Hand-over after the visit to the vehicle body plant

The customer glues large roof and side panels with two-component structural adhesive, laid by hand today. They need a floor-mounted six-axis robot arm with a dosing head that meters, mixes and lays the bead. Other stations will use the same arm with their own tools. We plan 1,000 a year.

What it must do
- Carry 180 kg on the tool flange, tool included, in continuous shift work.
- Reach at least 2.4 m, level, from the swing axis to the wrist centre.
- Move at 100 degrees a second or more in the three main axes, and 150 in the wrist.
- Swing 100 degrees each way with the adhesive supply connected, and 150 without it.
- With the dosing head on, tilt the nozzle 90 degrees and turn it 180 degrees, each way.
- Return to the same point within 0.5 mm.
- Deliver at least 40 ml of each component per shot at 100 bar, with the ratio set by the controls.

What it must fit
- A floor plate of 1.0 by 0.75 m, and 1,300 kg in all with the head. It arrives by crane.
- Tools to ISO 9409-1-125-6-M10.
- 400 V three-phase supply, from a separate cabinet that plugs in at the foot.
- A dusty booth with splashes: IP54. The booth's ceiling can carry hoses.
- ISO 10218-1. The customer's safety officer insists on mechanical stops on all three main axes that hold at full load and full speed.

Our side
We are a machine builder with our own machining and a partner foundry. Our gear cutting makes straight teeth only; tooth grinding and the heat treatment of castings go outside.

The designer's answer:

**What the brief loads**

Full load at full stretch sets the shoulder, and runaway energy sets the swing stop. I judge the drives by rated torque, because the duty is continuous.

**1. Links: 2.70 m of reach**

The lower arm is 1,150 mm long. The wrist centre lies 1,225 ahead of the elbow axis and 300 above it, and the shoulder stands 325 ahead of the swing axis. With the lower arm 76° forward, the level reach is 325 + 1,150·sin 76° + √(1,225² + 300²) = 2,702 mm. At that height, a path at 2.4 m therefore leaves the arm bent.

**2. The shoulder gets a spring balancer**

At full lean the payload alone gives 180·9.81·2.60 = 4.6 kN m, and the links add about 4.5.

- *Drive alone:* 9.1 kN m through a ratio of 201 at 85 % needs a 53 N m motor. The one that suits the other main axes gives 28.4.
- *Counterweight:* 4.9 kN m of relief on a 0.5 m lever needs about 1,000 kg, against a limit of 1,300 kg for everything.
- *Spring can:* two nested springs pull a crank pin 220 behind the shoulder. They give 9.5 kN with the arm upright and 22.5 kN at full lean, where the lever is 220 mm: 4.9 kN m.

The worst remainder is near 40° of lean: about 4.7 kN m against 4.85 rated. That margin is thin.

**3. The elbow motor sits on the elbow**

A parallel link would keep 23 kg of motor low and save about 250 N m at the shoulder. But the elbow travels 176°. At 88° either side of its middle, a parallelogram keeps only cos 88° = 3.5 % of its lever. So the motor and reducer sit on the joint, and one lower arm holds the elbow from one side.

**4. The wrist motors sit behind the elbow**

Three 10 kg motors at the wrist would add 30·9.81·1.26 = 370 N m at the shoulder, more than its margin. They stay at the rear and drive through three concentric tubes of 45, 30 and 20 mm. The fastest turns at 2,610 rpm; its first whirl is estimated at 3,400, so the tubes have no steadies.

Mitre gears turn the corners. Ours have straight teeth, which I hold to 8 m/s: the 78 mm pair at 1,950 rpm runs at 8.0.

**5. Torque, axis by axis**

| Axis | Needs, N m | Rated / peak, N m |
|---|---|---|
| Swing | acceleration only | 4,210 / 10,530 |
| Shoulder | about 4,700 | 4,850 / 12,130 |
| Elbow | about 3,600 | 4,850 / 12,130 |
| Roll | 930 with the hand bent square and the load 0.3 m ahead of the flange | 1,090 / 2,720 |
| Bend | 180·9.81·0.525 = 930 with the same load | 1,100 / 2,740 |
| Twist | 530 with the load 0.3 m off axis | 670 / 1,670 |

At full reach the loaded arm has about 3,000 kg m². The swing motor holds its peak torque to 3,000 rpm, or 97°/s, which it reaches in 1.69·3,000/10,530 = 0.5 s.

All reducers are bought cycloidal units whose own bearings carry the joints. The hand also has a ball bearing on its other side. The wrist hangs on 14 M8 screws: 14·18 kN·0.15·0.0715 m = 2.7 kN m of grip, level with the roll drive's peak and with nothing in hand. A slip could loosen them and drop the load, so a diamond-coated friction shim, 0.1 mm thick, lies in the joint. A friction of 0.3 would double the grip to 5.4 kN m; that is to be tested.

The spur pairs stand ahead of the reducers, which divide their play. The swing pair's 0.2 mm becomes 0.2/110/59·2,927 = 0.09 mm at the flange.

**6. Iron low down, aluminium further out**

- Base, turret and lower arm are ductile iron. The lower arm is a cored box with flat walls of 11 mm.
- Elbow housing, forearm and wrist body are A356. The forearm's slim part is 152 across with 10 mm walls. It carries about 2.3 kN m at rest, which is 16 MPa.
- The hand's housing is iron.
- The foot has eight M20 anchors. With the arm out sideways and the static 11 kN m doubled, the worst sees 22·0.27/0.444 = 13 kN, and 15 with the arm out at a slant.

**7. Stops**

A fixed block would cost part of the full turn. Instead, a dog under the turret pushes a slider 47 mm along a rod before it meets a buffer, so the swing stops 1.5° past 180°. In a runaway a steel cup folds: 105 kN over 70 mm is 7.4 kJ, about the loaded arm's energy. A motor that still pushes adds 10.5·70/262 = 2.8 kJ, so the cup needs a thicker wall, for 10.2/0.07 = 146 kN and a tenth more because the arm's inertia is estimated, with dog, dowel, slider, rod and lugs to match. Further dog seats limit the swing to 150° or 120°.

Shoulder and elbow land on 30 × 56 mm urethane pads, which hold no full-speed runaway. Peak torque alone puts 12,130/0.165 = 74 kN on an elbow pad, or 44 MPa, too much for urethane. Both axes need crush cups sized for runaway and motor together; lugs and horns are to be recalculated, and some range may go.

**8. The dosing head**

Each component has its own plunger on a bought servo cylinder with 100 mm of stroke and 5 kN, so the controls set the ratio. The plunger's diameter follows:

- 22 mm gives 38 ml, too little.
- 26 mm needs 5.3 kN at 100 bar, too much.
- 24 mm gives 45 ml at 4.5 kN.

Air-driven valves feed a disposable static mixer.

**9. Cables and hoses**

The harness of 19 leads rises through the hollow swing joint. It twists over 740 mm, 243° per metre at 180° of swing, then runs up the lower arm's far side. Three keyed sockets at the back of the base take the cabinet's cables. Resin and hardener come up outside to a box on the elbow housing. From there heated hoses loop to the head, held by cords from the ceiling.

**Making, at 1,000 a year**

- Housings: sand cast with 1° of draft or more on most walls and 3 mm of stock, then machined. The A356 goes outside for its T6.
- Gears: 16MnCr5, turned, hobbed or milled, and case-hardened. A gear shop grinds the spur flanks and laps the mitres in pairs.
- Covers and brackets: laser-cut plate.
- Pins, rods, flange: turned. Head blocks: milled 6061.
- Springs: wound in opposite hands, shot-peened and preset by a spring maker.
- Bought: motors, reducers, bearings, seals, friction shim, servo cylinders, valves, connectors.
- Some edges of the large castings need deburring by hand before paint.

**Assembly and service**

1. Base, cable tube, swing reducer with its gear, turret.
2. Shoulder dish, reducer and motors; lower arm.
3. Balancer, closed in a press and fitted with the arm upright; swing stop.
4. Elbow; outer drive tube with two of the wheels, pressed together at the bench; forearm; inner tubes; wrist motors.
5. Wrist body with its friction shim, hand, side arm, covers, tool flange.
6. Harness, grease, dosing head, hoses.

A jack screw in the can's lid takes the spring pull off the crank pin. The head comes off at a dowel and a diamond pin, while its plate stays on the flange.

**Check against the brief**

- 180 kg, continuous: not shown even for a load centred at the flange, since 4,700 of 4,850 rests on estimated masses; **missed** for one further ahead. With the forearm stretched out, the estimate keeps the shoulder within its rating if the load's centre lies within (4,850 − 4,700)/(180·9.81) = 0.08 m of the flange. A load centred further ahead needs the forearm drawn in. Accelerations come on top, so the customer's cycle is to be tested. With the load 0.3 m ahead, the shoulder lacks 4,700 + 530 − 4,850 = 380 N m. Springs a fifth stronger add about 500 at 40° of lean. That leaves at most 120, so the links' own moment is to be measured, and the springs' stress and the crank pin are to be checked.
- Reach 2.4 m: met, 2.70 m.
- Speeds: met, 115 to 125°/s in the main axes and 175 to 265°/s in the wrist.
- Swing: met without supply hoses, 180°. With them, 120° takes 2·0.57·sin 60° = 1.0 m of slack on the booth's floor, and ceiling cords that follow the arm; both are still to be laid out.
- Nozzle: the limits are set to 100° of tilt and 210° of turn; whether the heated hoses follow that far is to be tested.
- 0.5 mm return: to be tested; the reducers' play is not counted above.
- Dosing: 45 ml each, met. 100 bar needs 4.5 of 5 kN, which leaves 0.5 for the seal's friction; to be tested.
- Mass: met. The design mass is 1,060 kg; adding up the links gives nearer 1,155. To be weighed.
- Floor plate: met, foot 800 by 596; the sockets end about 470 behind the axis.
- Crane: four M20 eye bolts, rated 1,200 kg each, are strong enough for lifting without the tool. But they sit at the foot, below the centre of mass. Its place with the arm folded back must be worked out, so that nothing tips.
- Tool pattern: met, six M10 on a 125 mm circle. 400 V from a cabinet at the foot: met for the arm's motors. The head's servo cylinders take 230 V from a second cabinet, through the elbow's box; the customer must be asked about that. IP54: to be tested.
- Stops at full load and speed: swing missed while the motor still pushes, since the cup has nothing in hand for that; **shoulder and elbow missed**. The new cups of all three axes are to be proved by drop tests. The safety officer must hear this. ISO 10218-1 as a whole is still to be assessed.
- Folded right in, wrist or head meets the shoulder or turret before the elbow's pad does, so the controller bars that zone. That is no mechanical stop, so this stays open: the elbow's stop must move to land first, at some cost in range.

**Stops and balancer: still to be drawn**

The model that follows has neither of these changes yet. Both hold up its release, and so does the test of the wrist's grip.

design.py (build123d, millimetres) builds the pieces and their assembly, and ends with product, the parts list, where each made piece names the folder of its shop programs. Its other words: bodies: what moves as one, the first standing still; joins: how the copies of a body hold; joints: a tree, each at 0 in the pose drawn; stops: copies that meet at the end of a range; loops: pins that close a linkage; couples: gears, screws, belts and cables; followers: pushed along until they touch; springs: their two ends; cables: drawn only; order: each copy with the way it comes from, and how far; show: about six seconds of the product at work; stands: false if it is held, hung or bolted down; mounted: what a wall, door or bench holds; pushed: stays until it is moved on; yearly: how many are made in a year; spec: the ratings, loads, sizes and flows of such a product; drives: what moves each axis; tools: tool points with their payload. Part 1 of 6:

FILE: design.py
"""Six-axis arm of the 180 kg class with a spring balancer and a two-component dosing head."""
import math
from collections import namedtuple
from functools import cache

from build123d import *


# Each link has its own frame: x to the rear, y away from the motor side, z up, with the arm upright and the forearm level.
# An outline is a belt round circles (u, v, radius), anticlockwise; a negative radius is a hollow corner.
# A turned shape is a list of steps (diameter, from, to) along its axis.
Ring = namedtuple("Ring", "m circle count start", defaults=[0])
Plug = namedtuple("Plug", "thread pitch high reach")
Motor = namedtuple("Motor", "square pilot screws flange stator brake encoder shaft reach key end_screw plug")
Reducer = namedtuple("Reducer", "flange thick body sunk case_end carrier face case_screws carrier_screws")
Bearing = namedtuple("Bearing", "bore outside width")
Mitre = namedtuple("Mitre", "teeth front back")

# ---- Axes and pose
SHOULDER_AHEAD, SHOULDER_HIGH = 325, 650
LOWER_ARM, ELBOW_RISE, FOREARM, HAND = 1150, 300, 1225, 225
LEAN, DROOP = 33, 3  # lower arm behind the upright, forearm below the level
SHOULDER_RANGE, ELBOW_RANGE = (-60, 76), (-86, 90)  # from the upright; from square to the lower arm

# ---- Shop standards
STOCK, DRAFT, LEAD = 3, 1.5, 0.5  # machining stock on castings, their draft, lead-in chamfer
PLAY, WIDE_PLAY, SLIP = 0.04, 0.16, 0.03  # on the diameter of a pilot; of one over 120; of a hub that slides on its key
PRESS, SLEEVE_PRESS, RING_PRESS = 0.03, 0.09, 0.01  # on the diameter of a ground press fit; of a turned sleeve; of a small bearing's ring
WARM_PRESS, ALLOY_PRESS, LIGHT_PRESS = 0.06, 0.04, 0.02  # of a large and a small ring in aluminium, which must grip at 80 C; of a keyed gear that comes off for service, or a dowel in a thin lug
RUBBER_PRESS = 0.3  # of a rubber rim in its bore
TOOLING_HOLE = 7  # holds a large casting on the machine's table
PITCH = {3: 0.5, 4: 0.7, 5: 0.8, 6: 1, 8: 1.25, 10: 1.5, 12: 1.75, 16: 2, 20: 2.5, 24: 3}
CLEARANCE = {3: 3.4, 4: 4.5, 5: 5.5, 6: 6.6, 8: 9, 10: 11, 12: 13.5, 16: 17.5}
SCREW_HEAD = {3: 5.5, 4: 7, 5: 8.5, 6: 10, 8: 13, 10: 16, 12: 18, 16: 24}  # ISO 4762
# The aluminium castings are A356-T6. Their screws stand on hardened washers, with 160 MPa under each at 18, 35 and 50 kN of preload.
WASHER, WASHER_SEAT = {8: (15, 1.6), 10: (20, 2), 12: (24, 2.5)}, {8: 15.5, 10: 21, 12: 25}  # ISO 10644
WIDE_WASHER, LOW_HEAD = (24, 2), 5  # ISO 10644 and DIN 7984, for M8
KEY_WIDE, KEY_HIGH, KEY_LONG, SLIDING_KEY, KEY_SUNK = 6, 4, 18, 25, 2.5  # DIN 6885-3
PLUG_THREAD, PLUG_LONG, PLUG_SEAT, PLUG_SUNK, GREASE_WAY = 10, 8, 16, 2, 6  # DIN 908 M10x1, on a spot face under the cast skin
ZERO_PIN, ZERO_DEEP, ZERO_SPOT = 8, 8, 18  # a reamed hole on each side of each joint takes the mastering gauge at zero
END_WASHER = 4
# Beside a round dowel or a pilot, a diamond pin only clocks the piece; its relieved head takes up 0.09 each way in their distance
DOWEL, DOWEL_LONG, DIAMOND_HEADS = 8, 20, {8: (1.6, 6), 10: (2, 7.5)}  # a head's land and waist
CORD, CORD_GROOVE = 2, (2.8, 1.6)  # O-rings are squeezed by a fifth
GASKET_THICK, GASKET_FITTED = 1.5, 1.2  # and so are flat gaskets

# ---- Bought drives
M23, M40 = Plug(23, 1, 36, 60), Plug(40, 1.5, 48, 90)
MAIN_MOTOR = Motor(180, 114.3, Ring(12, 200, 4, 45), 20, 172, 232, 282, 35, 79, (10, 3), 12, M40)
WRIST_MOTOR = Motor(130, 110, Ring(8, 145, 4, 45), 12, 94, 136, 178, 24, 55, (8, 3), 8, M23)
SHAFT_SHOULDER = 8
SWING_REDUCER = Reducer(460, 36, 400, 6, 112, 330, 126, Ring(12, 430, 24), Ring(16, 280, 12, 15))
SHOULDER_REDUCER = Reducer(370, 30, 320, 18, 105, 280, 120, Ring(12, 346, 18), Ring(16, 220, 12))
ELBOW_REDUCER = Reducer(316, 26, 270, 20, 88, 240, 100, Ring(12, 294, 16, 180 / 16), Ring(16, 190, 12))
ROLL_REDUCER = Reducer(200, 25, 150, 42, 25, 158, 40, Ring(8, 175, 12, 15), Ring(8, 143, 24))  # one of its carrier's holes is reamed for a dowel
BEND_REDUCER = Reducer(230, 16, 176, 18, 40, 146, 49, Ring(8, 206, 16, 180 / 16), Ring(12, 112, 12, 15))
TWIST_REDUCER = Reducer(160, 15, 126, 48, 21, 112, 27, Ring(6, 142, 16, 180 / 16), Ring(8, 100, 12, 15))
SWING_RATIO, SHOULDER_RATIO, ELBOW_RATIO, ROLL_RATIO, BEND_RATIO, TWIST_RATIO = 59, 201, 201, 43, 67, 59
MAIN_MOTOR_FACE, DRAW_BOLT_SEAT, INPUT_HUB = 30, 130, 55  # y of the shoulder and elbow motors and their draw bolts; the hub that their seals run on
INPUT_SEAL, TUBE_SEAL, ROLL_SEAL, PLUNGER_SEAL = Bearing(55, 72, 8), Bearing(80, 100, 10), Bearing(45, 62, 7), Bearing(24, 32, 6)
TWIST_SEAL, B6007, HK2010, HK3512 = Bearing(20, 35, 6), Bearing(35, 62, 14), Bearing(20, 26, 10), Bearing(35, 42, 12)
B3205, B6004, B6012, B6806 = Bearing(25, 52, 20.6), Bearing(20, 42, 12), Bearing(60, 95, 18), Bearing(30, 42, 7)
B6807, B6816, B6909, B22209 = Bearing(35, 47, 7), Bearing(80, 100, 10), Bearing(45, 68, 12), Bearing(45, 85, 28)
NEEDLES, ROD_BUSH, ROD_WIPER, BEND_SEAL, SHIM = Bearing(35, 42, 18), Bearing(40, 50, 80), Bearing(40, 50, 7), Bearing(80, 100, 10), Bearing(25, 32, 0.5)
DRIVE_SHIMS = {"Bend": Bearing(45, 51, SHIM.width), "Twist": Bearing(35, 38, SHIM.width)}
CLIP_GROOVE, CLIP_SLOT, CLIP_THICK = {52: 55, 62: 65}, 2.15, 2  # DIN 472, by the bore

# ---- Stops of the three main axes, which are renewed after a crash
# The pads of shoulder and elbow hold the drive's peak torque: a slipping brake, or a wrong limit at set-up speed.
OVERRUN = 1.5  # from the end of a range to the stop
PAD_WIDE, PAD_LONG, PAD_THICK, PAD_PLATE, PAD_SCREWS, PAD_THREAD = 30, 56, 22, 6, [(0, -17), (0, 17)], 12
STOP_FLANKS, STOP_RADIUS = (-34, -5), 318  # the radial faces of the lower arm's lug, ahead of its centre line
ELBOW_PAD_SEATS, HORN_THICK, HORN_END = [(-192, 985), (120, 945)], 56, 220  # on the lower arm's flanks, where the elbow's two horns land
PAD_BOSS, HORN_ROOT = PAD_WIDE + 4, (45, 28)  # the pads lie on the housing's side of the flanks, close to the horns' flared roots
# The turret's dog pushes a slider aside before it is stopped, so that the swing keeps its full turn
# With the spare dog, which is parked on the base, two further pairs of seats stop the swing at 150 or 120 each way.
DOG_RADIUS, DOG_LONG, DOG_WIDE, DOG_TIP, DOG_FLANGE, DOG_GRIP = 262, 56, 44, 273, (116, 34), 17
DOG_SCREWS, DOG_THREAD, DOG_DOWEL, DOG_SEATS, SPARE_DOG_AT = [(0, -38), (0, 38)], (16, 21), (25, 40), (0, 30, -30, 60, -60), (-282, 0)
SLIDER_WIDE, SLIDER_FOOT, SLIDER_NOSE, SLIDER_TRAVEL = 70, (70, 30), (36, 59), 47
# The slider's milled sole runs just over the base's roof, which keeps it upright on its rod; its nose narrows to pass the turret's screw heads
SLIDER_GAP, SLIDER_TIP = 2, (50, 23)  # the tip: its width, and how far down the bevels run
# In a runaway the slider folds up a steel cup: 105 kN over 70 take 7.4 kJ, the loaded arm's energy at full reach and speed. A dowel takes the dog's 160 kN peak.
STOP_ROD, STOP_ROD_HIGH, STOP_ROD_THREAD, BUFFER = 40, 236, (16, 30), Bearing(39, 60, 6)
CUP_LONG, CUP_WALL, CUP_FLOOR = 100, 2.5, 8
STOP_ROD_END = SLIDER_FOOT[0] / 2 + SLIDER_TRAVEL + BUFFER.width + CUP_LONG
STOP_LUG, STOP_SCREW_SEAT, WING = (72, 47, 266), STOP_ROD_END + 43, (80, 239, 11)  # width, thickness and top; a hollow wing under each lug: width, end and wall

# ---- Base
FOOT = [(350, 248, 50), (270, 248, 50), (0, 880, -620), (-270, 248, 50), (-350, 248, 50), (-350, 190, 50), (-450, 0, -130),
        (-350, -190, 50), (-350, -248, 50), (-270, -248, 50), (0, -880, -620), (270, -248, 50), (350, -248, 50)]  # 596 wide
FOOT_HIGH, BASE_HIGH, BASE_RADIUS, BASE_WALL, BASE_ROOF, BASE_BOSS = 25, 215, 245, 13, 192, 183
ANCHORS = [(sx * x, sy * y) for sx in (1, -1) for sy in (1, -1) for x, y in ((360, 195), (290, 270))]  # M20
ANCHOR_HOLE, ANCHOR_SEAT = 22, 40
# It is lifted without its tool, folded right back and swung to -110 degrees, where four slings from a 1450 x 520 frame pass clear of it
LIFTING_EYES, LIFTING_BOSS, LIFTING_THREAD = [(x, y) for x in (-362, 362) for y in (-260, 260)], (48, 36), (20, 30)  # DIN 580
TUNNEL_END, TUNNEL_WIDE, TUNNEL_HIGH, TUNNEL_WALL, TUNNEL_FLANGE = 404, 310, 198, 14, 22
PANEL_WIDE, PANEL_HIGH, PANEL_MIDDLE, PANEL_THICK, PANEL_RIM = 296, 160, 110, 6, 18
SOCKET_PITCH, SOCKET_LEVERS = 70, 57  # size 24 B bulkhead housings, upright; their width over the locking levers
PANEL_SCREWS = [(SOCKET_PITCH * k, PANEL_MIDDLE + z) for k in range(-2, 3) for z in (-71, 71)]
SOCKETS = [(SOCKET_PITCH * (k - 1.5), PANEL_MIDDLE) for k in range(3)]
SOCKET_CUT, SOCKET_SCREWS = (35, 112), [(u, v) for u in (-16, 16) for v in (-65, 65)]
SOCKET_CONTACTS = [(6, 2, 8), (4, 3, 8), (2, 6, 16)]  # size, columns and rows: main power, wrist power and signals
BOARD_WIDE, BOARD_HIGH, BOARD_THICK, BOARD_AT, STANDOFF = 100, 70, 1.6, (90, PANEL_MIDDLE), 12
CELLS, CELL_HOLES = [(-14, 14), (-14, -14)], [(-8.5, 0), (8.5, 0)]  # holders for 2/3 A cells
BOARD_HOLES, BOARD_HEADERS = [(u, v) for u in (-45, 45) for v in (-30, 30)], [(40, -12), (40, 12)]
BOARD_POSTS = [(BOARD_AT[0] + v, BOARD_AT[1] + u) for u, v in BOARD_HOLES]  # the board stands upright
BASE_TOOLING = [(x, y) for x in (-325, 325) for y in (-225, 225)] + [(x, y) for x in (-190, 190) for y in (-255, 255)]
CABLE_TUBE, CABLE_BORE = [(80 + SLEEVE_PRESS, -16, 0), (88, 0, 6), (80, 6, 202)], 70
DRAIN_AT, DRAIN_HIGH, DRAIN_FACE = (-153, 0), 200, -206
DRAIN_FLAT = [(DRAIN_FACE - 12, y, 12) for y in (-10, 10)]

# ---- Turret
TURRET_SEAT, DECK_TOP, DOME_TOP, ROOM_TOP, TUBE_BOSS, SWING_MOTOR_FACE, TAIL_TOP = 334, 364, 398, 384, 417, 443, 380
DECK = [(0, 0, 250), (-440, 90, 25), (-440, -5, 25)]
DOG_RIM = (DOG_RADIUS + 32, -70, -261)  # widens the deck over the dog's seats: its radius, rear end and near side
TAIL = [(275, 115, 30), (275, 308, 30), (155, 308, 30), (-15, 215, 34), (200, 0, 30)]
TAIL_ROOT = [(156, 310, 20), (-15, 220, 20), (-15, 100, 20), (156, 60, 20)]  # leads the balancer's pull into dome and buttress
CRADLE_SEAT = [(305, 120, 12), (305, 331, 12), (186, 331, 12), (186, 120, 12)]
DOME_RADIUS, ROOM_RADIUS = 200, 186
# A tube on the turret covers the cable tube's mouth; each lead leaves it through a hole of its own in a rubber seal
RISER_WALL, RISER_SEAT, RISER_TOP, LEAD_SEAL, LEAD_SPREAD = 3, 12, 600, (16, 4), 1.3
SWING_MODULE, CENTRE_TEETH, SWING_TEETH, SWING_MOTOR_ANGLE = 2.5, 88, 28, -110
SWING_BACKLASH = 0.2  # takes up the play of the motor's and the reducer's pilots in the turret
SLEEVE, CENTRE_GEAR_AT, CENTRE_GEAR_WIDE = 110, 344, 22
CHEEK_RADIUS, CHEEK_NEAR, CHEEK_FAR, CHEEK_BORE = 278, 72, 104, 410
CHEEK_FOOT = [(-50, -290, 20), (360, -290, 20), (325, 40, 20), (300, 130, -45)]
# A saddle under the dish and a boxed buttress round the arm's hub hold the cheek over 130 degrees of its rim
SADDLE, SADDLE_FACE, HUB_ROOM = [(-582, 480, 12), (-410, 421, 80), (-80, 353, 12), (-80, 423, 12)], -20, CHEEK_RADIUS + 8
BUTTRESS = [(-464, TURRET_SEAT - STOCK), (8, TURRET_SEAT - STOCK), (8, 640), (-100, 640), (-400, 394), (-464, 394)]
BUTTRESS_POCKET = [(-22, 414, 14), (-22, 540, 14), (-SHOULDER_AHEAD, SHOULDER_HIGH, -HUB_ROOM - 18), (-108, 414, 14)]
DISH_SCREWS, DISH_SCREW_SEAT = Ring(12, 510, 24), 62
DISH_THREADS, DISH_LUG_FACE = [(54, 180), (-157, 110)], 52  # for the user's brackets
SWING_ZERO, SHOULDER_ZERO = (236, -45), (-67, 300)
DISH_FACE, DISH_STEP, DISH_GUARD, DISH_SEAT, DISH_FLOOR = 48, (432, 36), (342, 296, -35), 100, 52
GUARD_RIBS = [(x, 148, 11) for x in (-79, 79)]
SWING_PLUGS, SHOULDER_PLUGS, ELBOW_PLUGS = [(120, -90), (105, 105)], [(-118, -20), (118, 20)], [(0, 106), (0, -106), (106, 0)]
DECK_TOOLING, CHEEK_TOOLING, SEAT_TOOLING = [(-238, -60), (-325, 200), (145, -189), (250, 85)], [(-18, 664), (-604, 499), (-25, 520)], Ring(0, 456, 4, 37.5)

# ---- Balancer
BALANCER_Y, TRUNNION_X, CRANK = 310, 400, 220
CAN_RADIUS, CAN_WALL, CAN_FRONT, CAN_REAR, CAN_MOUTH, SPRING_SEAT = 145, 8, -360, 205, 260, -338
CAN_BOSS, CAN_NOSE, CAN_BORE_END = (90, 160), (90, -378), -45
CAN_LUG, CAN_LUG_THICK = [(-30, 146, 4), (-176, 194, 13), (-185, 146, 4)], 20  # the fin stays inside the lathe's swing
LID_THICK, LID_SCREWS, JACK_THREAD = 12, Ring(8, 275, 8, 22.5), 12
EAR_INSIDE, EAR_OUTSIDE, CRADLE_TOP = 162, 194, 418
EAR = [(400, 650, 70), (188, 410, 8), (188, 385, 8), (297, 385, 8), (349, 426, -40)]
# The far ear stands out beyond the cradle's seat; a haunch that follows the can's underside makes it as stiff as the near one
CRADLE_HAUNCH, CAN_DIP, CAN_GAP = [(-70, 400), (170, 400), (170, 570), (150, 570), (-70, 410)], 18, 5
# A pocket in three steps cores the haunch out: its lower corners, and the upper corners and floor of each step
CRADLE_POCKET, CRADLE_POCKET_STEPS = [(228, 420, 22), (266, 420, 22)], [([(322, 520, 22), (292, 520, 22)], 148), ([(284, 472, 22), (263, 472, 22)], 104), ([], 60)]
CRADLE_SCREWS = [(x, y) for x in (203, 272) for y in (174, 250, 310)]
TRUNNION_CAP, TRUNNION_BOSS, TRUNNION_SCREWS = (108, 8), (56, 22), Ring(6, 90, 6)
ROD, ROD_THREAD, ROD_START, ROD_END, ROD_TIP = 40, 24, 95, 668, 30  # measured from the crank pin
PISTON_THREAD, PISTON_PITCH = 30, 2
EYE_RADIUS, EYE_THICK = 56, 36
# The nest pulls 9.5 kN with the arm upright and 22.5 kN at full lean, which keeps the shoulder within its drive's rated torque with 180 kg, tool included, only if the load's centre lies within 80 of the flange or the forearm is drawn in.
# Its two springs stand 14 apart and work between 215 and 630 MPa. They are wound in opposite hands, shot-peened and preset, with their seats ground flat;
SPRINGS = {"Outer spring": (248, 25, 9, 696), "Inner spring": (170, 18, 12, 610)}  # outside, wire, working coils, free length
SPRING_HANDS = {"Outer spring": "right", "Inner spring": "left"}
# Each spring stands on a step of its own, in the can and on the piston, and the next step centres it; a guide ring centres the piston in the can's bore
SPRING_STEP, SPRING_PILOTS = 12, [outside - 2 * wire - 2 for outside, wire, coils, free in SPRINGS.values()]
PISTON = [(d, -SPRING_STEP * (k + 1), -SPRING_STEP * k) for k, d in enumerate(SPRING_PILOTS)][::-1] + [(CAN_MOUTH - 2, 0, 14)]
GUIDE_GROOVE = (CAN_MOUTH - 5, 4, 10)
PISTON_VENTS = Ring(16, 90, 4)  # the air of the springs' room passes through the piston
END_GRIND, END_SEAT = 0.2, 270  # the last dressing of each end, and the degrees that its seat is ground over
CRANK_SCREWS, CRANK_FLANGE, CRANK_PILOT = Ring(10, 78, 6), (98, 14), (50, 16)

# ---- Lower arm
ARM_NEAR, ARM_STEP, ARM_MIDDLE, ARM_FAR, ARM_WALL, ARM_EDGE = 108, 150, 185, 255, 11, 18
ARM_TOP_RADIUS = 175
ARM_OUTLINE = [(0, 0, CHEEK_RADIUS), (172, 345, -100), (228, 958, -115), (0, LOWER_ARM, ARM_TOP_RADIUS), (-4187, 1030, -4000)]
ARM_RAMP, ARM_SCOOP = (835, 905), [(-65, 835, 20), (-5, 850, 20), (-5, 900, 20), (-65, 900, 20)]
ARM_ROOM = [(38, 310, 25), (80, 968, 20), (0, LOWER_ARM, -176), (-145, 1010, 18), (-4187, 1030, -4013), (-210, 310, 25)]
ARM_THROAT = [(-215, 150, 20), (-30, 235, 20), (-30, 300, 20), (-208, 300, 20)]  # joins the hub's core to the arm's
ARM_LUG = [(-118, 300, 10), (-48, 350, 10), (-56, 388, 10), (-160, 372, 10), (-200, 305, 10)]
ARM_LUG_FACE, ARM_HOLE, ARM_HOLE_AT = 76, 45, (-36, 742)
ARM_WINDOWS, ARM_WINDOW = [(-80, 400), (-45, 850)], 90
ARM_COVER_THICK, ARM_COVER_RIM, ARM_COVER_SCREWS = 3, 68, Ring(6, 114, 4, 45)
# Blank aluminium plates are stuck on for the rating, and to mark the zero of shoulder and elbow.
RATING_PLATE, RATING_PLATE_AT, RATING_PLATE_TILT, PLATE_THICK = (90, 92), (-57, 498), 5, 0.5
ZERO_PLATE, ZERO_PLATES_AT, ELBOW_PLATE_AT = (25, 20), [(-90, 303), (-11, 343)], (104, 163)
ARM_FLOOR, ARM_BELLS, BELL_WALL = 220, (524, 322), 18
HUB_PLUG, HUB_PLUG_SEAT = [(24, -14, 0), (29, 0, 4)], (34, ARM_FAR - 2)  # DIN 908 M24x1.5, over each motor's draw bolt
ARM_TOOLING = [(-200, 0), (0, -200), (0, 200), (0, LOWER_ARM + 145), (0, LOWER_ARM - 145)]

# ---- Elbow housing
ELBOW_SEAT, ELBOW_RADIUS, ELBOW_FLOOR = 120, 172, 52
HOOD = [(10, -15, 151), (66, 54, 78), (-50, 156, -10), (-75, 230, 15), (-188, 230, 15), (-165, 82, 12), (-100, -92, 22)]
HOOD_CHIN, HOOD_BROW = [(-70, -170), (-240, -40), (-240, -200), (-70, -200)], [(-104, 260), (-104, 166), (-126, 142), (-240, 138), (-240, 260)]
HOOD_PLAN = [(-215, 100), (-215, -70), (-127, -208), (-110, -208), (135, 24), (190, 24), (190, 100)]
HOOD_ROOM = [(-90, -84, 18), (10, -15, 137), (66, 52, 66), (-152, 114, 14), (-144, 82, 18)]
USER_SOCKETS = [(0.7, 106), (0.79, 70), (0.87, 32)]  # along the guard wall, and height
DRUM_RADIUS, DRUM_FRONT, DRUM_REAR, DRUM_ROOM, DRUM_WALL = 148, -205, -57, 128, -178
TOP_PAD, TOP_NOTCH, DRUM_BOSSES = (90, 170, -95), (-128, -114, 158), [(x, z) for z in (63, -63) for x in (-175, -133)]
# The front horn's ear is also the web that carries the drum; its rear edge, which the forearm pulls on, is blended into hub and drum
WEB_REAR, WEB_HOLLOW = DRUM_REAR - 4, 16
HORN_EARS = [[(218, 130, 16), (218, 190, 16), (184, 190, 16), (88, 102, 20), (148, -20, 20)],
             [(-186, 230, 14), (-186, 190, 14), (-150, 40, 20), (-38, 146, 20), (WEB_REAR + WEB_HOLLOW, 182, -WEB_HOLLOW), (WEB_REAR - 14, 230, 14)]]
WEB_BLEND, WEB_BLEND_LONG = [(114, 175, 4), (168, 179, -50), (135, 222, 4), (110, 205, 4)], 29
HORN_RIB, HORN_RIB_FACE = [(206, 163, 18), (140, 14, 18)], 44
HOOD_THREADS, DRUM_DRAIN = [(192, 59), (156, 15)], (-139, (-82, -55))  # angle round the hood, and y; the drain's face and place
BOSS_FACE, WRIST_MOTOR_FACE = 150, -35
MOTOR_PLATE = [(0, 0, DRUM_RADIUS), (-112, 126, 20), (-128, 30, 20), (-128, -30, 20), (-112, -126, 20), (0, 0, DRUM_RADIUS), (142, -52, 20), (142, 52, 20)]
PLATE_SCREWS = [(y, s * z) for s in (1, -1) for y, z in ((109, 85), (36, 133), (-133, 40))]
PLATE_DOWELS = [(73, 117), (-120, -75)]

# ---- Wrist drive behind the forearm, measured forward from the motors' face
WRIST_MODULE, TEETH_IN_PAIR, SPUR_WIDE = 2, 90, 20
STAGES = {"Twist": (38, 38, 0), "Bend": (31, 62, 232), "Roll": (24, 86, 128)}  # pinion's teeth, its plane, angle round the forearm
# The tubes turn at 2610, 1950 and 1300 rpm at most; the thinnest would first whirl at 3400, so none needs a steady.
# Lip seals between them at both ends, and a cap in each end of the innermost, give the gear room, the roll reducer and the wrist each its own grease.
TWIST_SHAFT, BEND_TUBE, ROLL_TUBE = (20, 4), (30, 4), (45, 5)  # ground h6 as sold
TUBE_LEAD = (LEAD, 1.5)  # ground on each end, for hubs and seals: depth and length
STACK_FLOAT = 0.5  # between the rear bearing of the three wheels and the thrust pin's collar
THRUST_HOLE = (16, 15)  # blind, with a wall left behind the drill's point
THRUST_PIN = [(THRUST_HOLE[0] + WARM_PRESS, 1 - THRUST_HOLE[1], 0), (26, 0, 2), (B6004.bore - SLIP, 2, 14)]

# ---- Forearm
FOREARM_END = -950
FOREARM_SKIN = [(-205, 148), (-230, 148), (-230, 108), (-246, 91), (-395, 90), (-438, 76), (-808, 74), (-832, 96), (FOREARM_END, 96)]
FOREARM_ROOM = [(-205, 80), (-393, 80), (-436, 66), (-812, 64), (-836, 72), (FOREARM_END, 72)]
FOREARM_SCREWS, FOREARM_SCREW_SEAT, FOREARM_PILOT = Ring(10, 264, 16, 180 / 16), -228, (220, 5)
FOREARM_TOOLING, DRUM_TOOLING = Ring(0, 270, 4, 45), Ring(0, 232, 4)
ROLL_PLUG_AT, ROLL_PAD = -852, 99
FOREARM_BEAD, FOREARM_PAD = (-398, 93, 9), (-373, 56, 100)  # place, radius and rounding; front, width and height
FOREARM_BOSSES, FOREARM_BOSS_FACE = [(-795, 24), (-795, -8)], -81
BULKHEAD = (-828, -840)  # keeps the roll reducer's grease out of the tube

# ---- Wrist, about the wrist centre
BEND_CROSS, TWIST_CROSS = 172.5, 155  # the two cross shafts
WRIST_FLANGE, WRIST_FLANGE_FRONT, NECK_RING = 160, 215, (96, 220, 240)
WRIST_SCREW_ANGLES = (30, 60, 75, 90, 105, 120, 150)
FRICTION_SHIM = Bearing(130, 156, 0.1)  # between wrist and roll reducer, outside their O-ring; the screws' grip alone only equals the drive's peak
ZERO_BLOCK = (-90, 14)  # on the flange's rim: its face, and half its height
NECK_MIDDLE = BEND_CROSS + 3  # behind the cross shaft, so that the hand's nose clears the raw neck at both ends of the bend
NECK = [(TWIST_CROSS - 2, 0, 35), (NECK_MIDDLE, 0, 54), (212, -50, 8), (212, 50, 8), (NECK_MIDDLE, 0, 54)]
NECK_NEAR, NECK_FAR, NECK_BORE = -54, 60, 92
NEAR_INSIDE, NEAR_FLOOR, FAR_INSIDE, FAR_FLOOR, POCKET_DEEP, COVER_THICK = -80, -106, 96, 128, 26, 6
NEAR_ARM = [(0, 0, 86), (45, -20, 66), (TWIST_CROSS, 0, 40), (45, 20, 66)]
FAR_ARM = [(0, 0, 86), (BEND_CROSS / 2, 0, 82), (BEND_CROSS, 0, 42), (BEND_CROSS / 2, 0, 82)]
NEAR_POCKET = [(0, 0, 68), (TWIST_CROSS / 2, 0, 61), (TWIST_CROSS, 0, 29), (TWIST_CROSS / 2, 0, 61)]
FAR_POCKET = [(0, 0, 70), (BEND_CROSS / 2, 0, 69), (BEND_CROSS, 0, 29), (BEND_CROSS / 2, 0, 69)]
NEAR_COVER_SCREWS = [(x, s * z) for s in (1, -1) for x, z in ((-68, 38), (0, 78), (70, 71), (150, 39.5))]
FAR_COVER_SCREWS = [(x, s * z) for s in (1, -1) for x, z in ((-68, 38), (0, 78), (90, 75.5), (172, 40))]
COVER_PLUGS = [(-42, 22), (150, -16)]
NOSE_PLUG_AT, NOSE_PLUG_ANGLE, BARREL_PLUG_AT = -119, 32, -32
SIDE_ARM_SCREWS, SIDE_ARM_PILOT, SIDE_ARM_FOOT, SIDE_SCREW_SEAT = [(x, s * z) for s in (1, -1) for x, z in ((174, 45), (194, 34))], (56, 23), -68, -66.5
SIDE_ARM_RING, SIDE_ARM_RECESS = 58, 62.5
# A dowel keeps the hand's load from turning the side arm about its pilot; it comes off with that arm and frees the wrist's screws
SIDE_DOWEL, SIDE_DOWEL_AT, SIDE_DOWEL_SUNK, SIDE_DOWEL_BOSS = (12, 32), (159, -42), 18, (12, 26)  # the boss: radius and depth
BARREL_RADIUS, BARREL_NEAR, BARREL_SEAT, NOSE_RADIUS, NOSE_END, TILT_NEAR = 115, 12, 50, 78, -180, -76
BEVEL_MODULE, SMALL_MITRE, LARGE_MITRE = 3, Mitre(16, 18, 28), Mitre(26, 30, 43)
# After hardening, a gear shop grinds the spur flanks to ISO 1328 grade 5 and laps the mitres in pairs; the teeth are cut here at their finished size
BACKLASH = 0.06  # of each mesh in the wrist's drives
SHAFT_SEAT, SHAFT_END, SHAFT_PASS = 101, 123.5, HK3512.outside - ALLOY_PRESS  # from a bevel's apex to its bearing's outer face and its end; the bore it passes
# Each bevel has a needle cup close behind its teeth; the twist shaft runs on past its bevel, into a cup in the neck's front wall
BEND_CUP, NOSE_CUP, BEVEL_JOURNAL, TWIST_CUP, TWIST_CUP_BOSS = 48, -45, 60, 136, 34
TRANSFER_MODULE, TRANSFER_TEETH, TRANSFER_WIDE, TRANSFER_HUB = 2.5, 18, 16, 7
# One screw clamps an idler's pin, inner ring and spacer to the pocket's floor; a shoulder and a circlip hold the gear on the outer ring
IDLER_SPACER, IDLER_PILOT, IDLER_WIDE, IDLER_SHOULDER, IDLER_SCREW_SEAT, IDLER_THREAD = Bearing(B6007.bore, 42, 3), 5, 20, (56, 1.5), 7, (8, 15)
TOOL_FLANGE, TOOL_CENTRE, TOOL_SCREWS, TOOL_DOWEL = 160, (80, 8), Ring(10, 125, 6), Ring(10, 125, 1, 90)  # ISO 9409-1-125-6-M10

# ---- Dosing head, about the middle of the tool flange
HEAD_WIDE, HEAD_PLATE, HEAD_TOP, SHELF_TOP, SHELF_UNDER, HEAD_FRONT = 300, 20, 88, -72, -90, -112
METER_X, METER_Y, METER_WIDE, METER_BOTTOM, METER_BORE = -66, 85, 80, -308, (25, 150)
LANTERN_HALF, LANTERN_WIDE, LANTERN_TOP, LANTERN_BORE, LANTERN_WINDOW = 44, 126, 95, 46, (36, 130)
LANTERN_SCREWS = [(u, v) for u in (-30, 30) for v in (-52, 52)]
METER_SCREWS = [(u, v) for u in (-30, 30) for v in (-26, 26)]
SHELF_SCREWS, SHELF_DOWELS = ([(-HEAD_PLATE / 2, y) for y in row] for row in ((-135, -12, 12, 135), (-100, 100)))
CYLINDER_SQUARE, CYLINDER_TOP, CYLINDER_CAP, CYLINDER_ROD_END, STROKE = 84, 440, 503, 60, 100
# One bronze guide centres meter block, shelf and lantern on each other and backs the seal; the lantern centres the cylinder
HEAD_PILOT, GUIDE_COLLAR, GUIDE_BORE = (50, 6), (56, 5), PLUNGER_SEAL.bore + 0.1
MAGNET, SENSOR_GAP = Bearing(18, 36, 8), 3  # the cylinder's rod traps a ring magnet on each plunger; the stroke sensor's rail lies this near it
PLUNGER = [(PLUNGER_SEAL.bore, -170, -MAGNET.width), (MAGNET.bore - PLAY, -MAGNET.width, 0), (9.4, 0, 4.15), (12, 4.15, 18)]
INLET_PORT, SENSOR_PORT, OUTLET_PORT, PASSAGE, VALVE_PORT, PORT_SEAL = -228, -172, -290, 8, 17, (13, 1.6)
INLET_BLOCK, INLET_THICK, INLET_VALVE_AT, INLET_TILT, INLET_SCREWS = (92, -298, -206), 60, (48, -252), 15, Ring(6, 84, 4, 45)
NOZZLE_X, MANIFOLD_FRONT, MANIFOLD_BOTTOM, GALLERY, GALLERY_END = -150, -182, -357, -325, 92
VALVE_SEAT, VALVE_TILT, VALVE_SQUARE, VALVE_LONG, VALVE_SCREWS = (112, -286), 43, 58, 190, Ring(5, 64, 4, 45)
MANIFOLD_SCREWS = [(s * 58, z) for s in (1, -1) for z in (-276, -298)]
SHROUD = [(22, -190, -122), (30, -122, -1), (19.6, -1, 5), (24, 5, 16)]  # its end clamps the mixer's bell before its shoulder seats
ISLAND_SCREWS = [(40, 30), (40, 60)]
TIE_BAR_SCREWS, TIE_BAR_THICK = [(-52, 26), (-52, 66)], 3
SHROUD_BORE, MIXER, MIXER_TIP = 14, 13.6, -608
BOX_AT, BOX_SIZE, BOX_FEET = (-163, -32), (220, 120, 200), 10  # the hoses' junction box
BRACKET_BACK, BRACKET_THICK = 260, 6  # box and hoses pass outside the lower arm as the elbow folds
BOX_SCREWS = [(BOX_AT[0] + u, BOX_AT[1] + v) for u in (-98, 98) for v in (-88, 88)]
BOX_INLETS, BOX_OUTLETS, GLAND = [(-138, 346, 44), (-82, 346, 44), (-212, 346, 16), (-184, 346, 16)], [(306, -50, 50), (306, 32, 50), (350, -9, 54)], 16  # place and hose
CONDUIT_PLATE, CONDUIT_SCREWS, CONDUIT_CLAMP_AT = (-42, -6, 30, 164), [(-16, 42), (-16, 64)], (-24, 146)  # on the near lantern

# ---- Clamps of the harness and the hoses: bore, height of the bore's middle, and for two bores their distance from the post
RISER_CLAMP, HARNESS_CLAMP, HOSE_CLAMP, CONDUIT_CLAMP, CLAMP_STUD = (66, CHEEK_NEAR - STOCK), (44, 40), (44, 100, 29), (54, 40), 8
RISER_CLAMP_AT, DECK_CLAMP_AT, BUTTRESS_CLAMPS = (0, 690), (-290, -65), [(-400, 354), (-446, 368)]
ARM_CLAMPS, ARM_HOSE_CLAMP, BRACKET_CLAMP_AT = [(0, 300), (30, 530), (40, 750)], (-90, 520), (35, -150)
TUNNEL_FLOOR, BASE_CLAMP_AT = FOOT_HIGH, (250, -35)
BASE_EARTH, TURRET_EARTH, ARM_EARTH, PLATE_EARTH, BRACKET_EARTH = (355, 100), (-22, 480), (-15, 690), (60, -95), (-32, -134)  # all that the harness touches is earthed
LUG_THICK = 2
# Each lead of the harness: its diameter, and its radius and angle within the bundle.
LEADS = {"Swing power": (15, 25, 305), "Swing encoder": (7, 28, 0), "Shoulder power": (15, 25, 270), "Shoulder encoder": (7, 25, 215), "Elbow power": (15, 0, 0), "Elbow encoder": (7, 14, 0),
         "Roll power": (10, 14, 36), "Roll encoder": (7, 14, 72), "Bend power": (10, 14, 144), "Bend encoder": (7, 14, 108), "Twist power": (10, 14, 252), "Twist encoder": (7, 14, 180),
         "User 1": (7, 14, 216), "User 2": (7, 14, 288), "User 3": (7, 14, 324),
         "Arm earth": (4, 19, 342), "Turret earth": (4, 29, 120), "Elbow earth": (4, 19, 90), "Bracket earth": (4, 19, 198)}
ELBOW_CLAMP = Pos(HOOD[1][0], 45, HOOD[1][1]) * Rot(0, 25, 0) * Pos(0, 0, HOOD[1][2] - 1)

# ---- Frames of the links, in the working pose
SHOULDER = Pos(-SHOULDER_AHEAD, 0, SHOULDER_HIGH)
ARM = SHOULDER * Rot(0, LEAN, 0)
ELBOW = ARM * Pos(0, 0, LOWER_ARM) * Rot(0, -LEAN - DROOP, 0)
FORE = ELBOW * Pos(0, 0, ELBOW_RISE)
WRIST = FORE * Pos(-FOREARM, 0, 0)
HEAD = WRIST * Pos(-HAND, 0, 0)
CRANK_AT = (ARM * Pos(CRANK, BALANCER_Y, 0)).position
ROD_LINE = Vector(TRUNNION_X, BALANCER_Y, SHOULDER_HIGH) - CRANK_AT
CAN = Pos(CRANK_AT + ROD_LINE) * Rot(0, -math.degrees(math.atan2(ROD_LINE.Z, ROD_LINE.X)), 0)
EYE = CAN * Pos(-ROD_LINE.length, 0, 0)
SPRING_SEATS = {name: SPRING_SEAT + SPRING_STEP * k for k, name in enumerate(SPRINGS)}
SPRING_FITTED = {name: round(ROD_END - PISTON[0][1] - ROD_LINE.length + SPRING_SEAT - 2 * level, 2) for name, level in SPRING_SEATS.items()}
CARRIER_SEAT = TURRET_SEAT - SWING_REDUCER.face
WRIST_FACE = FOREARM + FOREARM_END - ROLL_REDUCER.face - FRICTION_SHIM.width
FAR_SHIFT = FAR_FLOOR + NEAR_FLOOR  # the far gear train lies this much further out than the near one


# ======== Features

WAYS = {"+X": (1, 0, 0), "-X": (-1, 0, 0), "+Y": (0, 1, 0), "-Y": (0, -1, 0), "+Z": (0, 0, 1), "-Z": (0, 0, -1)}
UP = (Align.CENTER, Align.CENTER, Align.MIN)


def polar(radius, angle, about=(0, 0)):
    return about[0] + radius * math.cos(math.radians(angle)), about[1] + radius * math.sin(math.radians(angle))


def around(ring, about=(0, 0), turn=0):
    """The places of a ring of screws."""
    return [polar(ring.circle / 2, ring.start + turn + 360 * k / ring.count, about) for k in range(ring.count)]


def shifted(points, *centres):
    """A pattern, or an outline, repeated about each centre."""
    return [(u + a, v + b, *rest) for a, b in centres for u, v, *rest in points]


def point(axis, level, at):
    """A point at that level of an axis; at holds its other two coordinates, in the order x, y, z."""
    k = "XYZ".index(axis)
    return Vector(*at[:k], level, *at[k:2])


def on(way, level, points=((0, 0),)):
    """Frames on a face that looks along way; their z points out of it."""
    across = (0, 1, 0) if way[1] == "X" else (1, 0, 0)
    return [Location(Plane(point(way[1], level, p), x_dir=across, z_dir=WAYS[way])) for p in points]


def within(frame, places):
    return [frame * place for place in places]


def on_each(frames, places):
    return [frame * place for frame in frames for place in places]


def tangents(circles):
    """For each circle of an outline: where the belt meets it, the middle of its arc, and where the belt leaves it."""
    normals = []
    for (u0, v0, r0), (u1, v1, r1) in zip(circles, circles[1:] + circles[:1]):
        normals.append(math.degrees(math.atan2(v1 - v0, u1 - u0) - math.acos((r0 - r1) / math.hypot(u1 - u0, v1 - v0))))
    arcs = []
    for k, (u, v, r) in enumerate(circles):
        sweep = (normals[k] - normals[k - 1]) % 360 - (360 if r < 0 else 0)
        arcs.append([polar(r, normals[k - 1] + sweep * share, (u, v)) for share in (0, 0.5, 1)])
    return arcs


def grown(circles, by):
    return [(u, v, r + by) for u, v, r in circles]


def oblong(u0, u1, v0, v1, radius):
    """The outline of a rectangle with round corners."""
    return [(u1 - radius, v0 + radius, radius), (u1 - radius, v1 - radius, radius), (u0 + radius, v1 - radius, radius), (u0 + radius, v0 + radius, radius)]


def sketch(axis, level, outline):
    """A face across an axis, from one circle, a belt round several, or plain corners."""
    if len(outline) == 1:
        return Face(Wire.make_circle(outline[0][2], Plane(on("+" + axis, level, outline)[0])))
    if len(outline[0]) == 2:
        return Face(Wire.make_polygon([point(axis, level, p) for p in outline]))
    arcs = [[point(axis, level, p) for p in arc] for arc in tangents(outline)]
    with BuildLine() as belt:
        for arc, following in zip(arcs, arcs[1:] + arcs[:1]):
            ThreePointArc(*arc)
            Line(arc[2], following[0])
    return Face(belt.wire())


def slab(axis, outline, start, end, draft=0, edge=0):
    """An outline extruded along an axis; it narrows by its draft, and its far edge may be rounded."""
    face, way = sketch(axis, start, outline), point(axis, end - start, (0, 0))
    with BuildPart() as body:
        extrude(face if face.normal_at().dot(way) > 0 else -face, way.length, taper=draft)
        if edge:
            fillet(body.faces().sort_by(Axis((0, 0, 0), way))[-1].edges(), edge)
    return body.part


def block(x0, x1, y0, y1, z0, z1):
    return slab("Z", [(x0, y0), (x1, y0), (x1, y1), (x0, y1)], z0, z1)


def revolved(profile):
    """A body of revolution about z from its corners (radius, z)."""
    with BuildPart() as body:
        revolve(sketch("Y", 0, profile), Axis.Z)
    return body.part


def contour(steps, side=1, lead=LEAD):
    """The corners (radius, z) of turned steps, outside (1) or inside (-1), with a chamfer on each exposed edge."""
    corners = []
    for k, (d, start, end) in enumerate(steps):
        first = lead and (k == 0 or side * (d - steps[k - 1][0]) > 4 * lead)
        last = lead and (k == len(steps) - 1 or side * (d - steps[k + 1][0]) > 4 * lead)
        corners += [(d / 2 - side * lead, start), (d / 2, start + lead)] if first else [(d / 2, start)]
        corners += [(d / 2, end - lead), (d / 2 - side * lead, end)] if last else [(d / 2, end)]
    return corners


def turned(outside, inside=0, lead=LEAD):
    """A turned body; inside is a list of steps or one bore."""
    start, end = outside[0][1], outside[-1][2]
    steps = inside if isinstance(inside, list) else [(inside, start, end)]
    return revolved(contour(outside, 1, lead) + contour(steps, -1, lead if inside else 0)[::-1])


def put(shape, places, mode=Mode.ADD):
    add([shape.moved(place) for place in places], mode=mode)


def cut(shape):
    add(shape, mode=Mode.SUBTRACT)


def bore(places, d, depth, lead=0, above=0):
    """Flat-bottomed holes, with a lead-in at the face, or cleared for some way above it."""
    mouth = [(d / 2, -lead), (d / 2 + lead, 0), (0, 0)] if lead else [(d / 2, above), (0, above)]
    put(revolved([(0, -depth), (d / 2, -depth), *mouth]), places, Mode.SUBTRACT)


def tap(places, m, depth):
    """Blind tapped holes: the thread, and the core hole two pitches deeper."""
    put(turned([(round(m - PITCH[m] + 0.01, 1), -depth - 2 * PITCH[m], -depth), (m, -depth, 0)], lead=0), places, Mode.SUBTRACT)


def counterbore(places, m, grip, above, washer=False):
    """Holes for cap screws whose heads or washers bear at these places."""
    put(turned([(CLEARANCE[m], -grip, 0), (WASHER_SEAT[m] if washer else round(SCREW_HEAD[m] + 1.6), 0, above)], lead=0), places, Mode.SUBTRACT)


def grease_ports(places, depth):
    """Sunk seats for screw plugs, and the drillings behind them."""
    put(turned([(GREASE_WAY, -depth, -13), (9, -13, -11), (PLUG_THREAD, -11, 0), (PLUG_SEAT, 0, 10)], lead=0), places, Mode.SUBTRACT)


def plug_holes(places, depth):
    """Spot faces for screw plugs, and their threads through a wall."""
    put(turned([(PLUG_THREAD, -depth, 0), (PLUG_SEAT, 0, 2 * PLUG_SUNK)], lead=0), places, Mode.SUBTRACT)


def clip_seat(places, press):
    """The seat of a bevel shaft's bearing under a pocket's floor, with its circlip groove."""
    sunk = -NEAR_FLOOR - SHAFT_SEAT
    bore(places, B3205.outside - press, sunk + B3205.width, LEAD)
    put(turned([(CLIP_GROOVE[B3205.outside], -sunk, CLIP_SLOT - sunk)], lead=0), places, Mode.SUBTRACT)


def keyseat(d, middle, long=KEY_LONG):
    """A shaft's keyseat, toward +x."""
    run = (long - KEY_WIDE) / 2
    cut(slab("X", [(0, middle - run, KEY_WIDE / 2), (0, middle + run, KEY_WIDE / 2)], d / 2 - KEY_SUNK, d / 2 + 1))


def keyway_top(d, proud=KEY_HIGH - KEY_SUNK):
    return d / 2 + proud + 0.3


def keyway(d, start, end, wide=KEY_WIDE, proud=KEY_HIGH - KEY_SUNK):
    """A hub's keyway, toward +x."""
    cut(block(0, keyway_top(d, proud), -wide / 2, wide / 2, start, end))


def half_tooth(module, teeth, radius, backlash=BACKLASH):
    """Half the angle that a 20 degree involute tooth fills at a radius, in radians."""
    pitch, pressure = module * teeth / 2, math.radians(20)
    here = math.acos(min(1, pitch * math.cos(pressure) / radius))
    return (math.pi * module - backlash) / (4 * pitch) + math.tan(pressure) - pressure - math.tan(here) + here


def spur(module, teeth, start, end, backlash):
    """A spur gear's toothed disc, with a tooth on +x."""
    pitch = module * teeth / 2
    root, tip = pitch - 1.25 * module, pitch + module
    foot = max(root, pitch * math.cos(math.radians(20)))
    radii = (foot, (foot + tip) / 2, tip)
    halves = [math.degrees(half_tooth(module, teeth, r, backlash)) for r in radii]
    edges = []
    for k in range(teeth):
        middle = 360 * k / teeth
        for side in (-1, 1):
            edges.append(Edge.make_three_point_arc(*(polar(r, middle + side * h) for r, h in zip(radii, halves))))
            if foot > root:
                edges.append(Edge.make_line(polar(root, middle + side * halves[0]), polar(foot, middle + side * halves[0])))
        edges.append(Edge.make_line(polar(tip, middle - halves[2]), polar(tip, middle + halves[2])))
        edges.append(Edge.make_line(polar(root, middle + halves[0]), polar(root, middle + 360 / teeth - halves[0])))
    with BuildPart() as disc:
        extrude(Face(Wire(edges)).moved(Pos(0, 0, start)), end - start, dir=(0, 0, 1))
    return disc.part


def mitre_blank(mitre):
    """The corners (radius, z) of a mitre gear's tip and back cones; the apex is the origin."""
    pitch, rise = BEVEL_MODULE * mitre.teeth / 2, BEVEL_MODULE * math.sqrt(0.5)
    return [(mitre.front * (pitch + rise) / (pitch - rise), mitre.front), (pitch + rise, pitch - rise), (2 * pitch - mitre.back, mitre.back)]


def mitre_flank(mitre):
    """One flank of the tooth gap on +x, from root to past the tip, as points (x, y, z) on the back cone."""
    pitch, slant = BEVEL_MODULE * mitre.teeth / 2, math.sqrt(0.5)
    points = []
    for height, share in ((-1.2, 0.6), (-1.06, 1), (-0.6, 1), (-0.2, 1), (0.2, 1), (0.6, 1), (1.15, 1)):
        up = height * BEVEL_MODULE
        half = math.pi / mitre.teeth - half_tooth(BEVEL_MODULE, mitre.teeth / slant, pitch / slant + up) / slant
        points.append((*polar(pitch + up * slant, math.degrees(share * half)), pitch - up * slant))
    return points

def mitre_teeth(mitre):
    """Cuts the straight tooth gaps, which run to the apex."""
    flank = mitre_flank(mitre)
    gap = [Vector(x, -y, z) for x, y, z in flank[::-1]] + [Vector(p) for p in flank]
    gap = [p * (BEVEL_MODULE * mitre.teeth / (p.X + p.Z)) for p in gap]
    small, large = [p * 0.55 for p in gap], [p * 1.03 for p in gap]
    walls = [[small[k - 1], small[k], large[k], large[k - 1]] for k in range(len(gap))]
    cutter = Solid(Shell([Face(Wire.make_polygon(corners)) for corners in (small, large, *walls)]))
    put(cutter, [Rot(0, 0, 360 * (k + 0.5) / mitre.teeth) for k in range(mitre.teeth)], Mode.SUBTRACT)


def meshed(driver, driver_teeth, seat, teeth):
    """A gear's seat, turned until its teeth fall into the gaps of its driver."""
    offsets = []
    for own, other in ((driver, seat), (seat, driver)):
        toward = (own.inverse() * other * Pos(0, 0, 1)).position
        angle = math.degrees(math.atan2(toward.Y, toward.X))
        offsets.append((angle, Plane(own * Rot(0, 0, angle)).y_dir))
    (first, run), (second, follow) = offsets
    return seat * Rot(0, 0, second + (180 - round(run.dot(follow)) * first * driver_teeth) / teeth)


# ======== Base and turret

SWING_MOTOR_AT = polar(SWING_MODULE * (CENTRE_TEETH + SWING_TEETH) / 2, SWING_MOTOR_ANGLE)
J2 = (-SHOULDER_AHEAD, SHOULDER_HIGH)


def panel_outline(inset=0):
    return oblong(inset - PANEL_WIDE / 2, PANEL_WIDE / 2 - inset, PANEL_MIDDLE - PANEL_HIGH / 2 + inset, PANEL_MIDDLE + PANEL_HIGH / 2 - inset, 8)


@cache
def base_skin():
    with BuildPart() as skin:
        add(slab("Z", FOOT, -STOCK, FOOT_HIGH, 3, 5))
        add(slab("Z", [(0, 0, BASE_RADIUS)], 0, BASE_HIGH + STOCK, 10, 14))
        add(slab("Z", oblong(120, TUNNEL_END + 5, -TUNNEL_WIDE / 2, TUNNEL_WIDE / 2, 12), -STOCK, TUNNEL_HIGH, 1, 5))
        rib = slab("Z", oblong(150, 340, -11, 11, 8), 0, 170, DRAFT) & slab("Y", [(150, 0), (335, 0), (335, FOOT_HIGH), (205, 168), (150, 168)], -20, 20)
        put(rib, [Rot(0, 0, angle) for angle in (41, 139, 221, 319)])
        (wide, thick, top), (wing, end, wall) = STOP_LUG, WING
        add(slab("Z", oblong(DOG_RADIUS - wing / 2, DOG_RADIUS + wing / 2, -end, end, 12), -STOCK, TUNNEL_HIGH, 1))
        for side in (1, -1):
            faces = sorted(side * y for y in (STOP_ROD_END - STOCK, STOP_ROD_END + thick))
            add(slab("Z", oblong(DOG_RADIUS - wide / 2, DOG_RADIUS + wide / 2, *faces, 9), TUNNEL_HIGH, top, 1, 3))
        for at in LIFTING_EYES:
            add(slab("Z", [(*at, LIFTING_BOSS[0] / 2)], FOOT_HIGH - 1, LIFTING_BOSS[1] + STOCK, 5))
    return skin.part


@cache
def base_room():
    with BuildPart() as room:
        add(slab("Z", [(0, 0, BASE_RADIUS - BASE_WALL + 2)], -10, BASE_ROOF, 10, 10))
        circle = SWING_REDUCER.carrier_screws.circle / 2
        cut(revolved([(circle - 35, BASE_ROOF + 1), (circle - 20, BASE_BOSS - STOCK), (circle + 20, BASE_BOSS - STOCK), (circle + 35, BASE_ROOF + 1)]))
        add(slab("X", panel_outline(PANEL_RIM), 150, TUNNEL_END + 20))
        wing, end, wall = WING
        half, front, roof = TUNNEL_WIDE / 2 - TUNNEL_WALL, DOG_RADIUS - wing / 2 + wall, TUNNEL_HIGH - TUNNEL_WALL
        add(slab("X", oblong(-half, half, TUNNEL_FLOOR, roof, 10), front, TUNNEL_END - TUNNEL_FLANGE))
        add(slab("X", oblong(wall + 3 - end, end - wall - 3, TUNNEL_FLOOR, roof - 12, 20), front, 2 * DOG_RADIUS - front))
        add(turned([(CABLE_BORE + 4, BASE_BOSS, BASE_HIGH + 10)], lead=0))
    return room.part


def swing_drain():
    return on("-X", DRAIN_FACE, [(DRAIN_AT[1], DRAIN_HIGH)])


def stop_screws():
    return [on(way, side * STOP_SCREW_SEAT, [(DOG_RADIUS, STOP_ROD_HIGH)])[0] for way, side in (("-Y", -1), ("+Y", 1))]


def stop_seats():
    """What is milled off each lug for the rod and for its screw: outline and floor."""
    return [(oblong(DOG_RADIUS - STOP_LUG[0] / 2 - 12, DOG_RADIUS + STOP_LUG[0] / 2 + 12, *sorted((side * face, side * (face + away))), 11.5), STOP_ROD_HIGH - below)
            for side in (1, -1) for face, away, below in ((STOP_ROD_END, -24, BUFFER.outside / 2 + 1), (STOP_SCREW_SEAT, 24, 14))]


def make_base():
    with BuildPart() as base:
        add(base_skin())
        cut(base_room())
        cut(block(-500, 500, -400, 400, -10, 0))
        cut(block(TUNNEL_END, 500, -400, 400, -10, BASE_HIGH))
        top = on("+Z", BASE_HIGH)
        bore(top, 2 * BASE_RADIUS, 0, above=10)
        bore(top, SWING_REDUCER.carrier, BASE_HIGH - CARRIER_SEAT, LEAD)
        bore(on("+Z", CARRIER_SEAT), TUBE_SEAL.bore, 20, LEAD)
        counterbore(on("-Z", BASE_BOSS, around(SWING_REDUCER.carrier_screws)), 16, 30, 5)
        bore(on("+Z", FOOT_HIGH - 1, ANCHORS), ANCHOR_SEAT, 0, above=2)
        bore(on("+Z", FOOT_HIGH, ANCHORS), ANCHOR_HOLE, FOOT_HIGH)
        bore(on("+Z", FOOT_HIGH, BASE_TOOLING), TOOLING_HOLE, FOOT_HIGH)
        tap(on("+X", TUNNEL_END, PANEL_SCREWS), 6, 14)
        bore(on("+Z", TUNNEL_FLOOR, [BASE_CLAMP_AT, BASE_EARTH]), CLAMP_STUD, TUNNEL_FLOOR)
        cut(slab("Z", DRAIN_FLAT, DRAIN_HIGH - 10, BASE_HIGH))
        grease_ports(swing_drain(), DRAIN_AT[0] - DRAIN_FACE)
        bore(on("+Z", CARRIER_SEAT, [DRAIN_AT]), *PORT_SEAL)
        bore(on("+Z", CARRIER_SEAT, [DRAIN_AT]), PASSAGE, CARRIER_SEAT - DRAIN_HIGH + 4)
        for outline, floor in stop_seats():
            cut(slab("Z", outline, floor, STOP_LUG[2]))
        bore(stop_screws(), CLEARANCE[STOP_ROD_THREAD[0]], STOP_LUG[1])
        eyes = on("+Z", LIFTING_BOSS[1], LIFTING_EYES)
        bore(eyes, LIFTING_BOSS[0] + 2, 0, above=5)
        bore(eyes, LIFTING_THREAD[0], LIFTING_BOSS[1])
        bore(on("+Z", FOOT_HIGH, shifted(DOG_SCREWS, SPARE_DOG_AT)), DOG_THREAD[0], FOOT_HIGH)
        bore(on("+Z", FOOT_HIGH, [SPARE_DOG_AT]), DOG_DOWEL[0], FOOT_HIGH)
        bore(on("+Z", TUNNEL_HIGH, [SWING_ZERO]), ZERO_PIN, ZERO_DEEP)
    return base.part


STOP_ROD_STEPS = [(STOP_ROD - 0.1, -STOP_ROD_END, STOP_ROD_END)]
STOP_ROD_ENDS = on("-Z", -STOP_ROD_END) + on("+Z", STOP_ROD_END)
CRUSH_CUP, CRUSH_CUP_BORE = [(BUFFER.outside, 0, CUP_LONG)], [(STOP_ROD, 0, CUP_FLOOR), (BUFFER.outside - 2 * CUP_WALL, CUP_FLOOR, CUP_LONG)]


def make_stop_rod():
    with BuildPart() as rod:
        add(turned(STOP_ROD_STEPS))
        tap(STOP_ROD_ENDS, *STOP_ROD_THREAD)
    return rod.part


def make_crush_cup():
    with BuildPart() as cup:
        add(turned(CRUSH_CUP, CRUSH_CUP_BORE))
    return cup.part


def tee(wide, foot, nose, sole, shoulder, tip):
    """A cast T that stands on its bar."""
    half = [(foot / 2 - 3, sole + 3, 3), (foot / 2 - 3, shoulder - 3, 3), (nose / 2 + 6, shoulder + 6, -6), (nose / 2 - 3, tip - 3, 3)]
    return Part() + [slab("X", half + [(-u, v, r) for u, v, r in half[::-1]], 0, side * wide / 2, DRAFT) for side in (1, -1)]


SLIDER_SOLE = TUNNEL_HIGH + SLIDER_GAP - STOP_ROD_HIGH


def slider_casting():
    with BuildPart() as slider:
        top = SLIDER_NOSE[1]
        add(tee(SLIDER_WIDE, SLIDER_FOOT[0] + 2 * STOCK, SLIDER_NOSE[0], SLIDER_SOLE - STOCK, SLIDER_FOOT[1], top))
        for side in (1, -1):
            bevel = [(side * SLIDER_WIDE / 2, top - SLIDER_TIP[1]), (side * SLIDER_WIDE / 2, top), (side * SLIDER_TIP[0] / 2, top)]
            cut(slab("Y", bevel, -SLIDER_FOOT[0] / 2, SLIDER_FOOT[0] / 2))
    return slider.part


def dog_casting():
    return tee(DOG_LONG, DOG_FLANGE[0], DOG_WIDE, -STOCK, DOG_FLANGE[1], TURRET_SEAT - DOG_TIP)
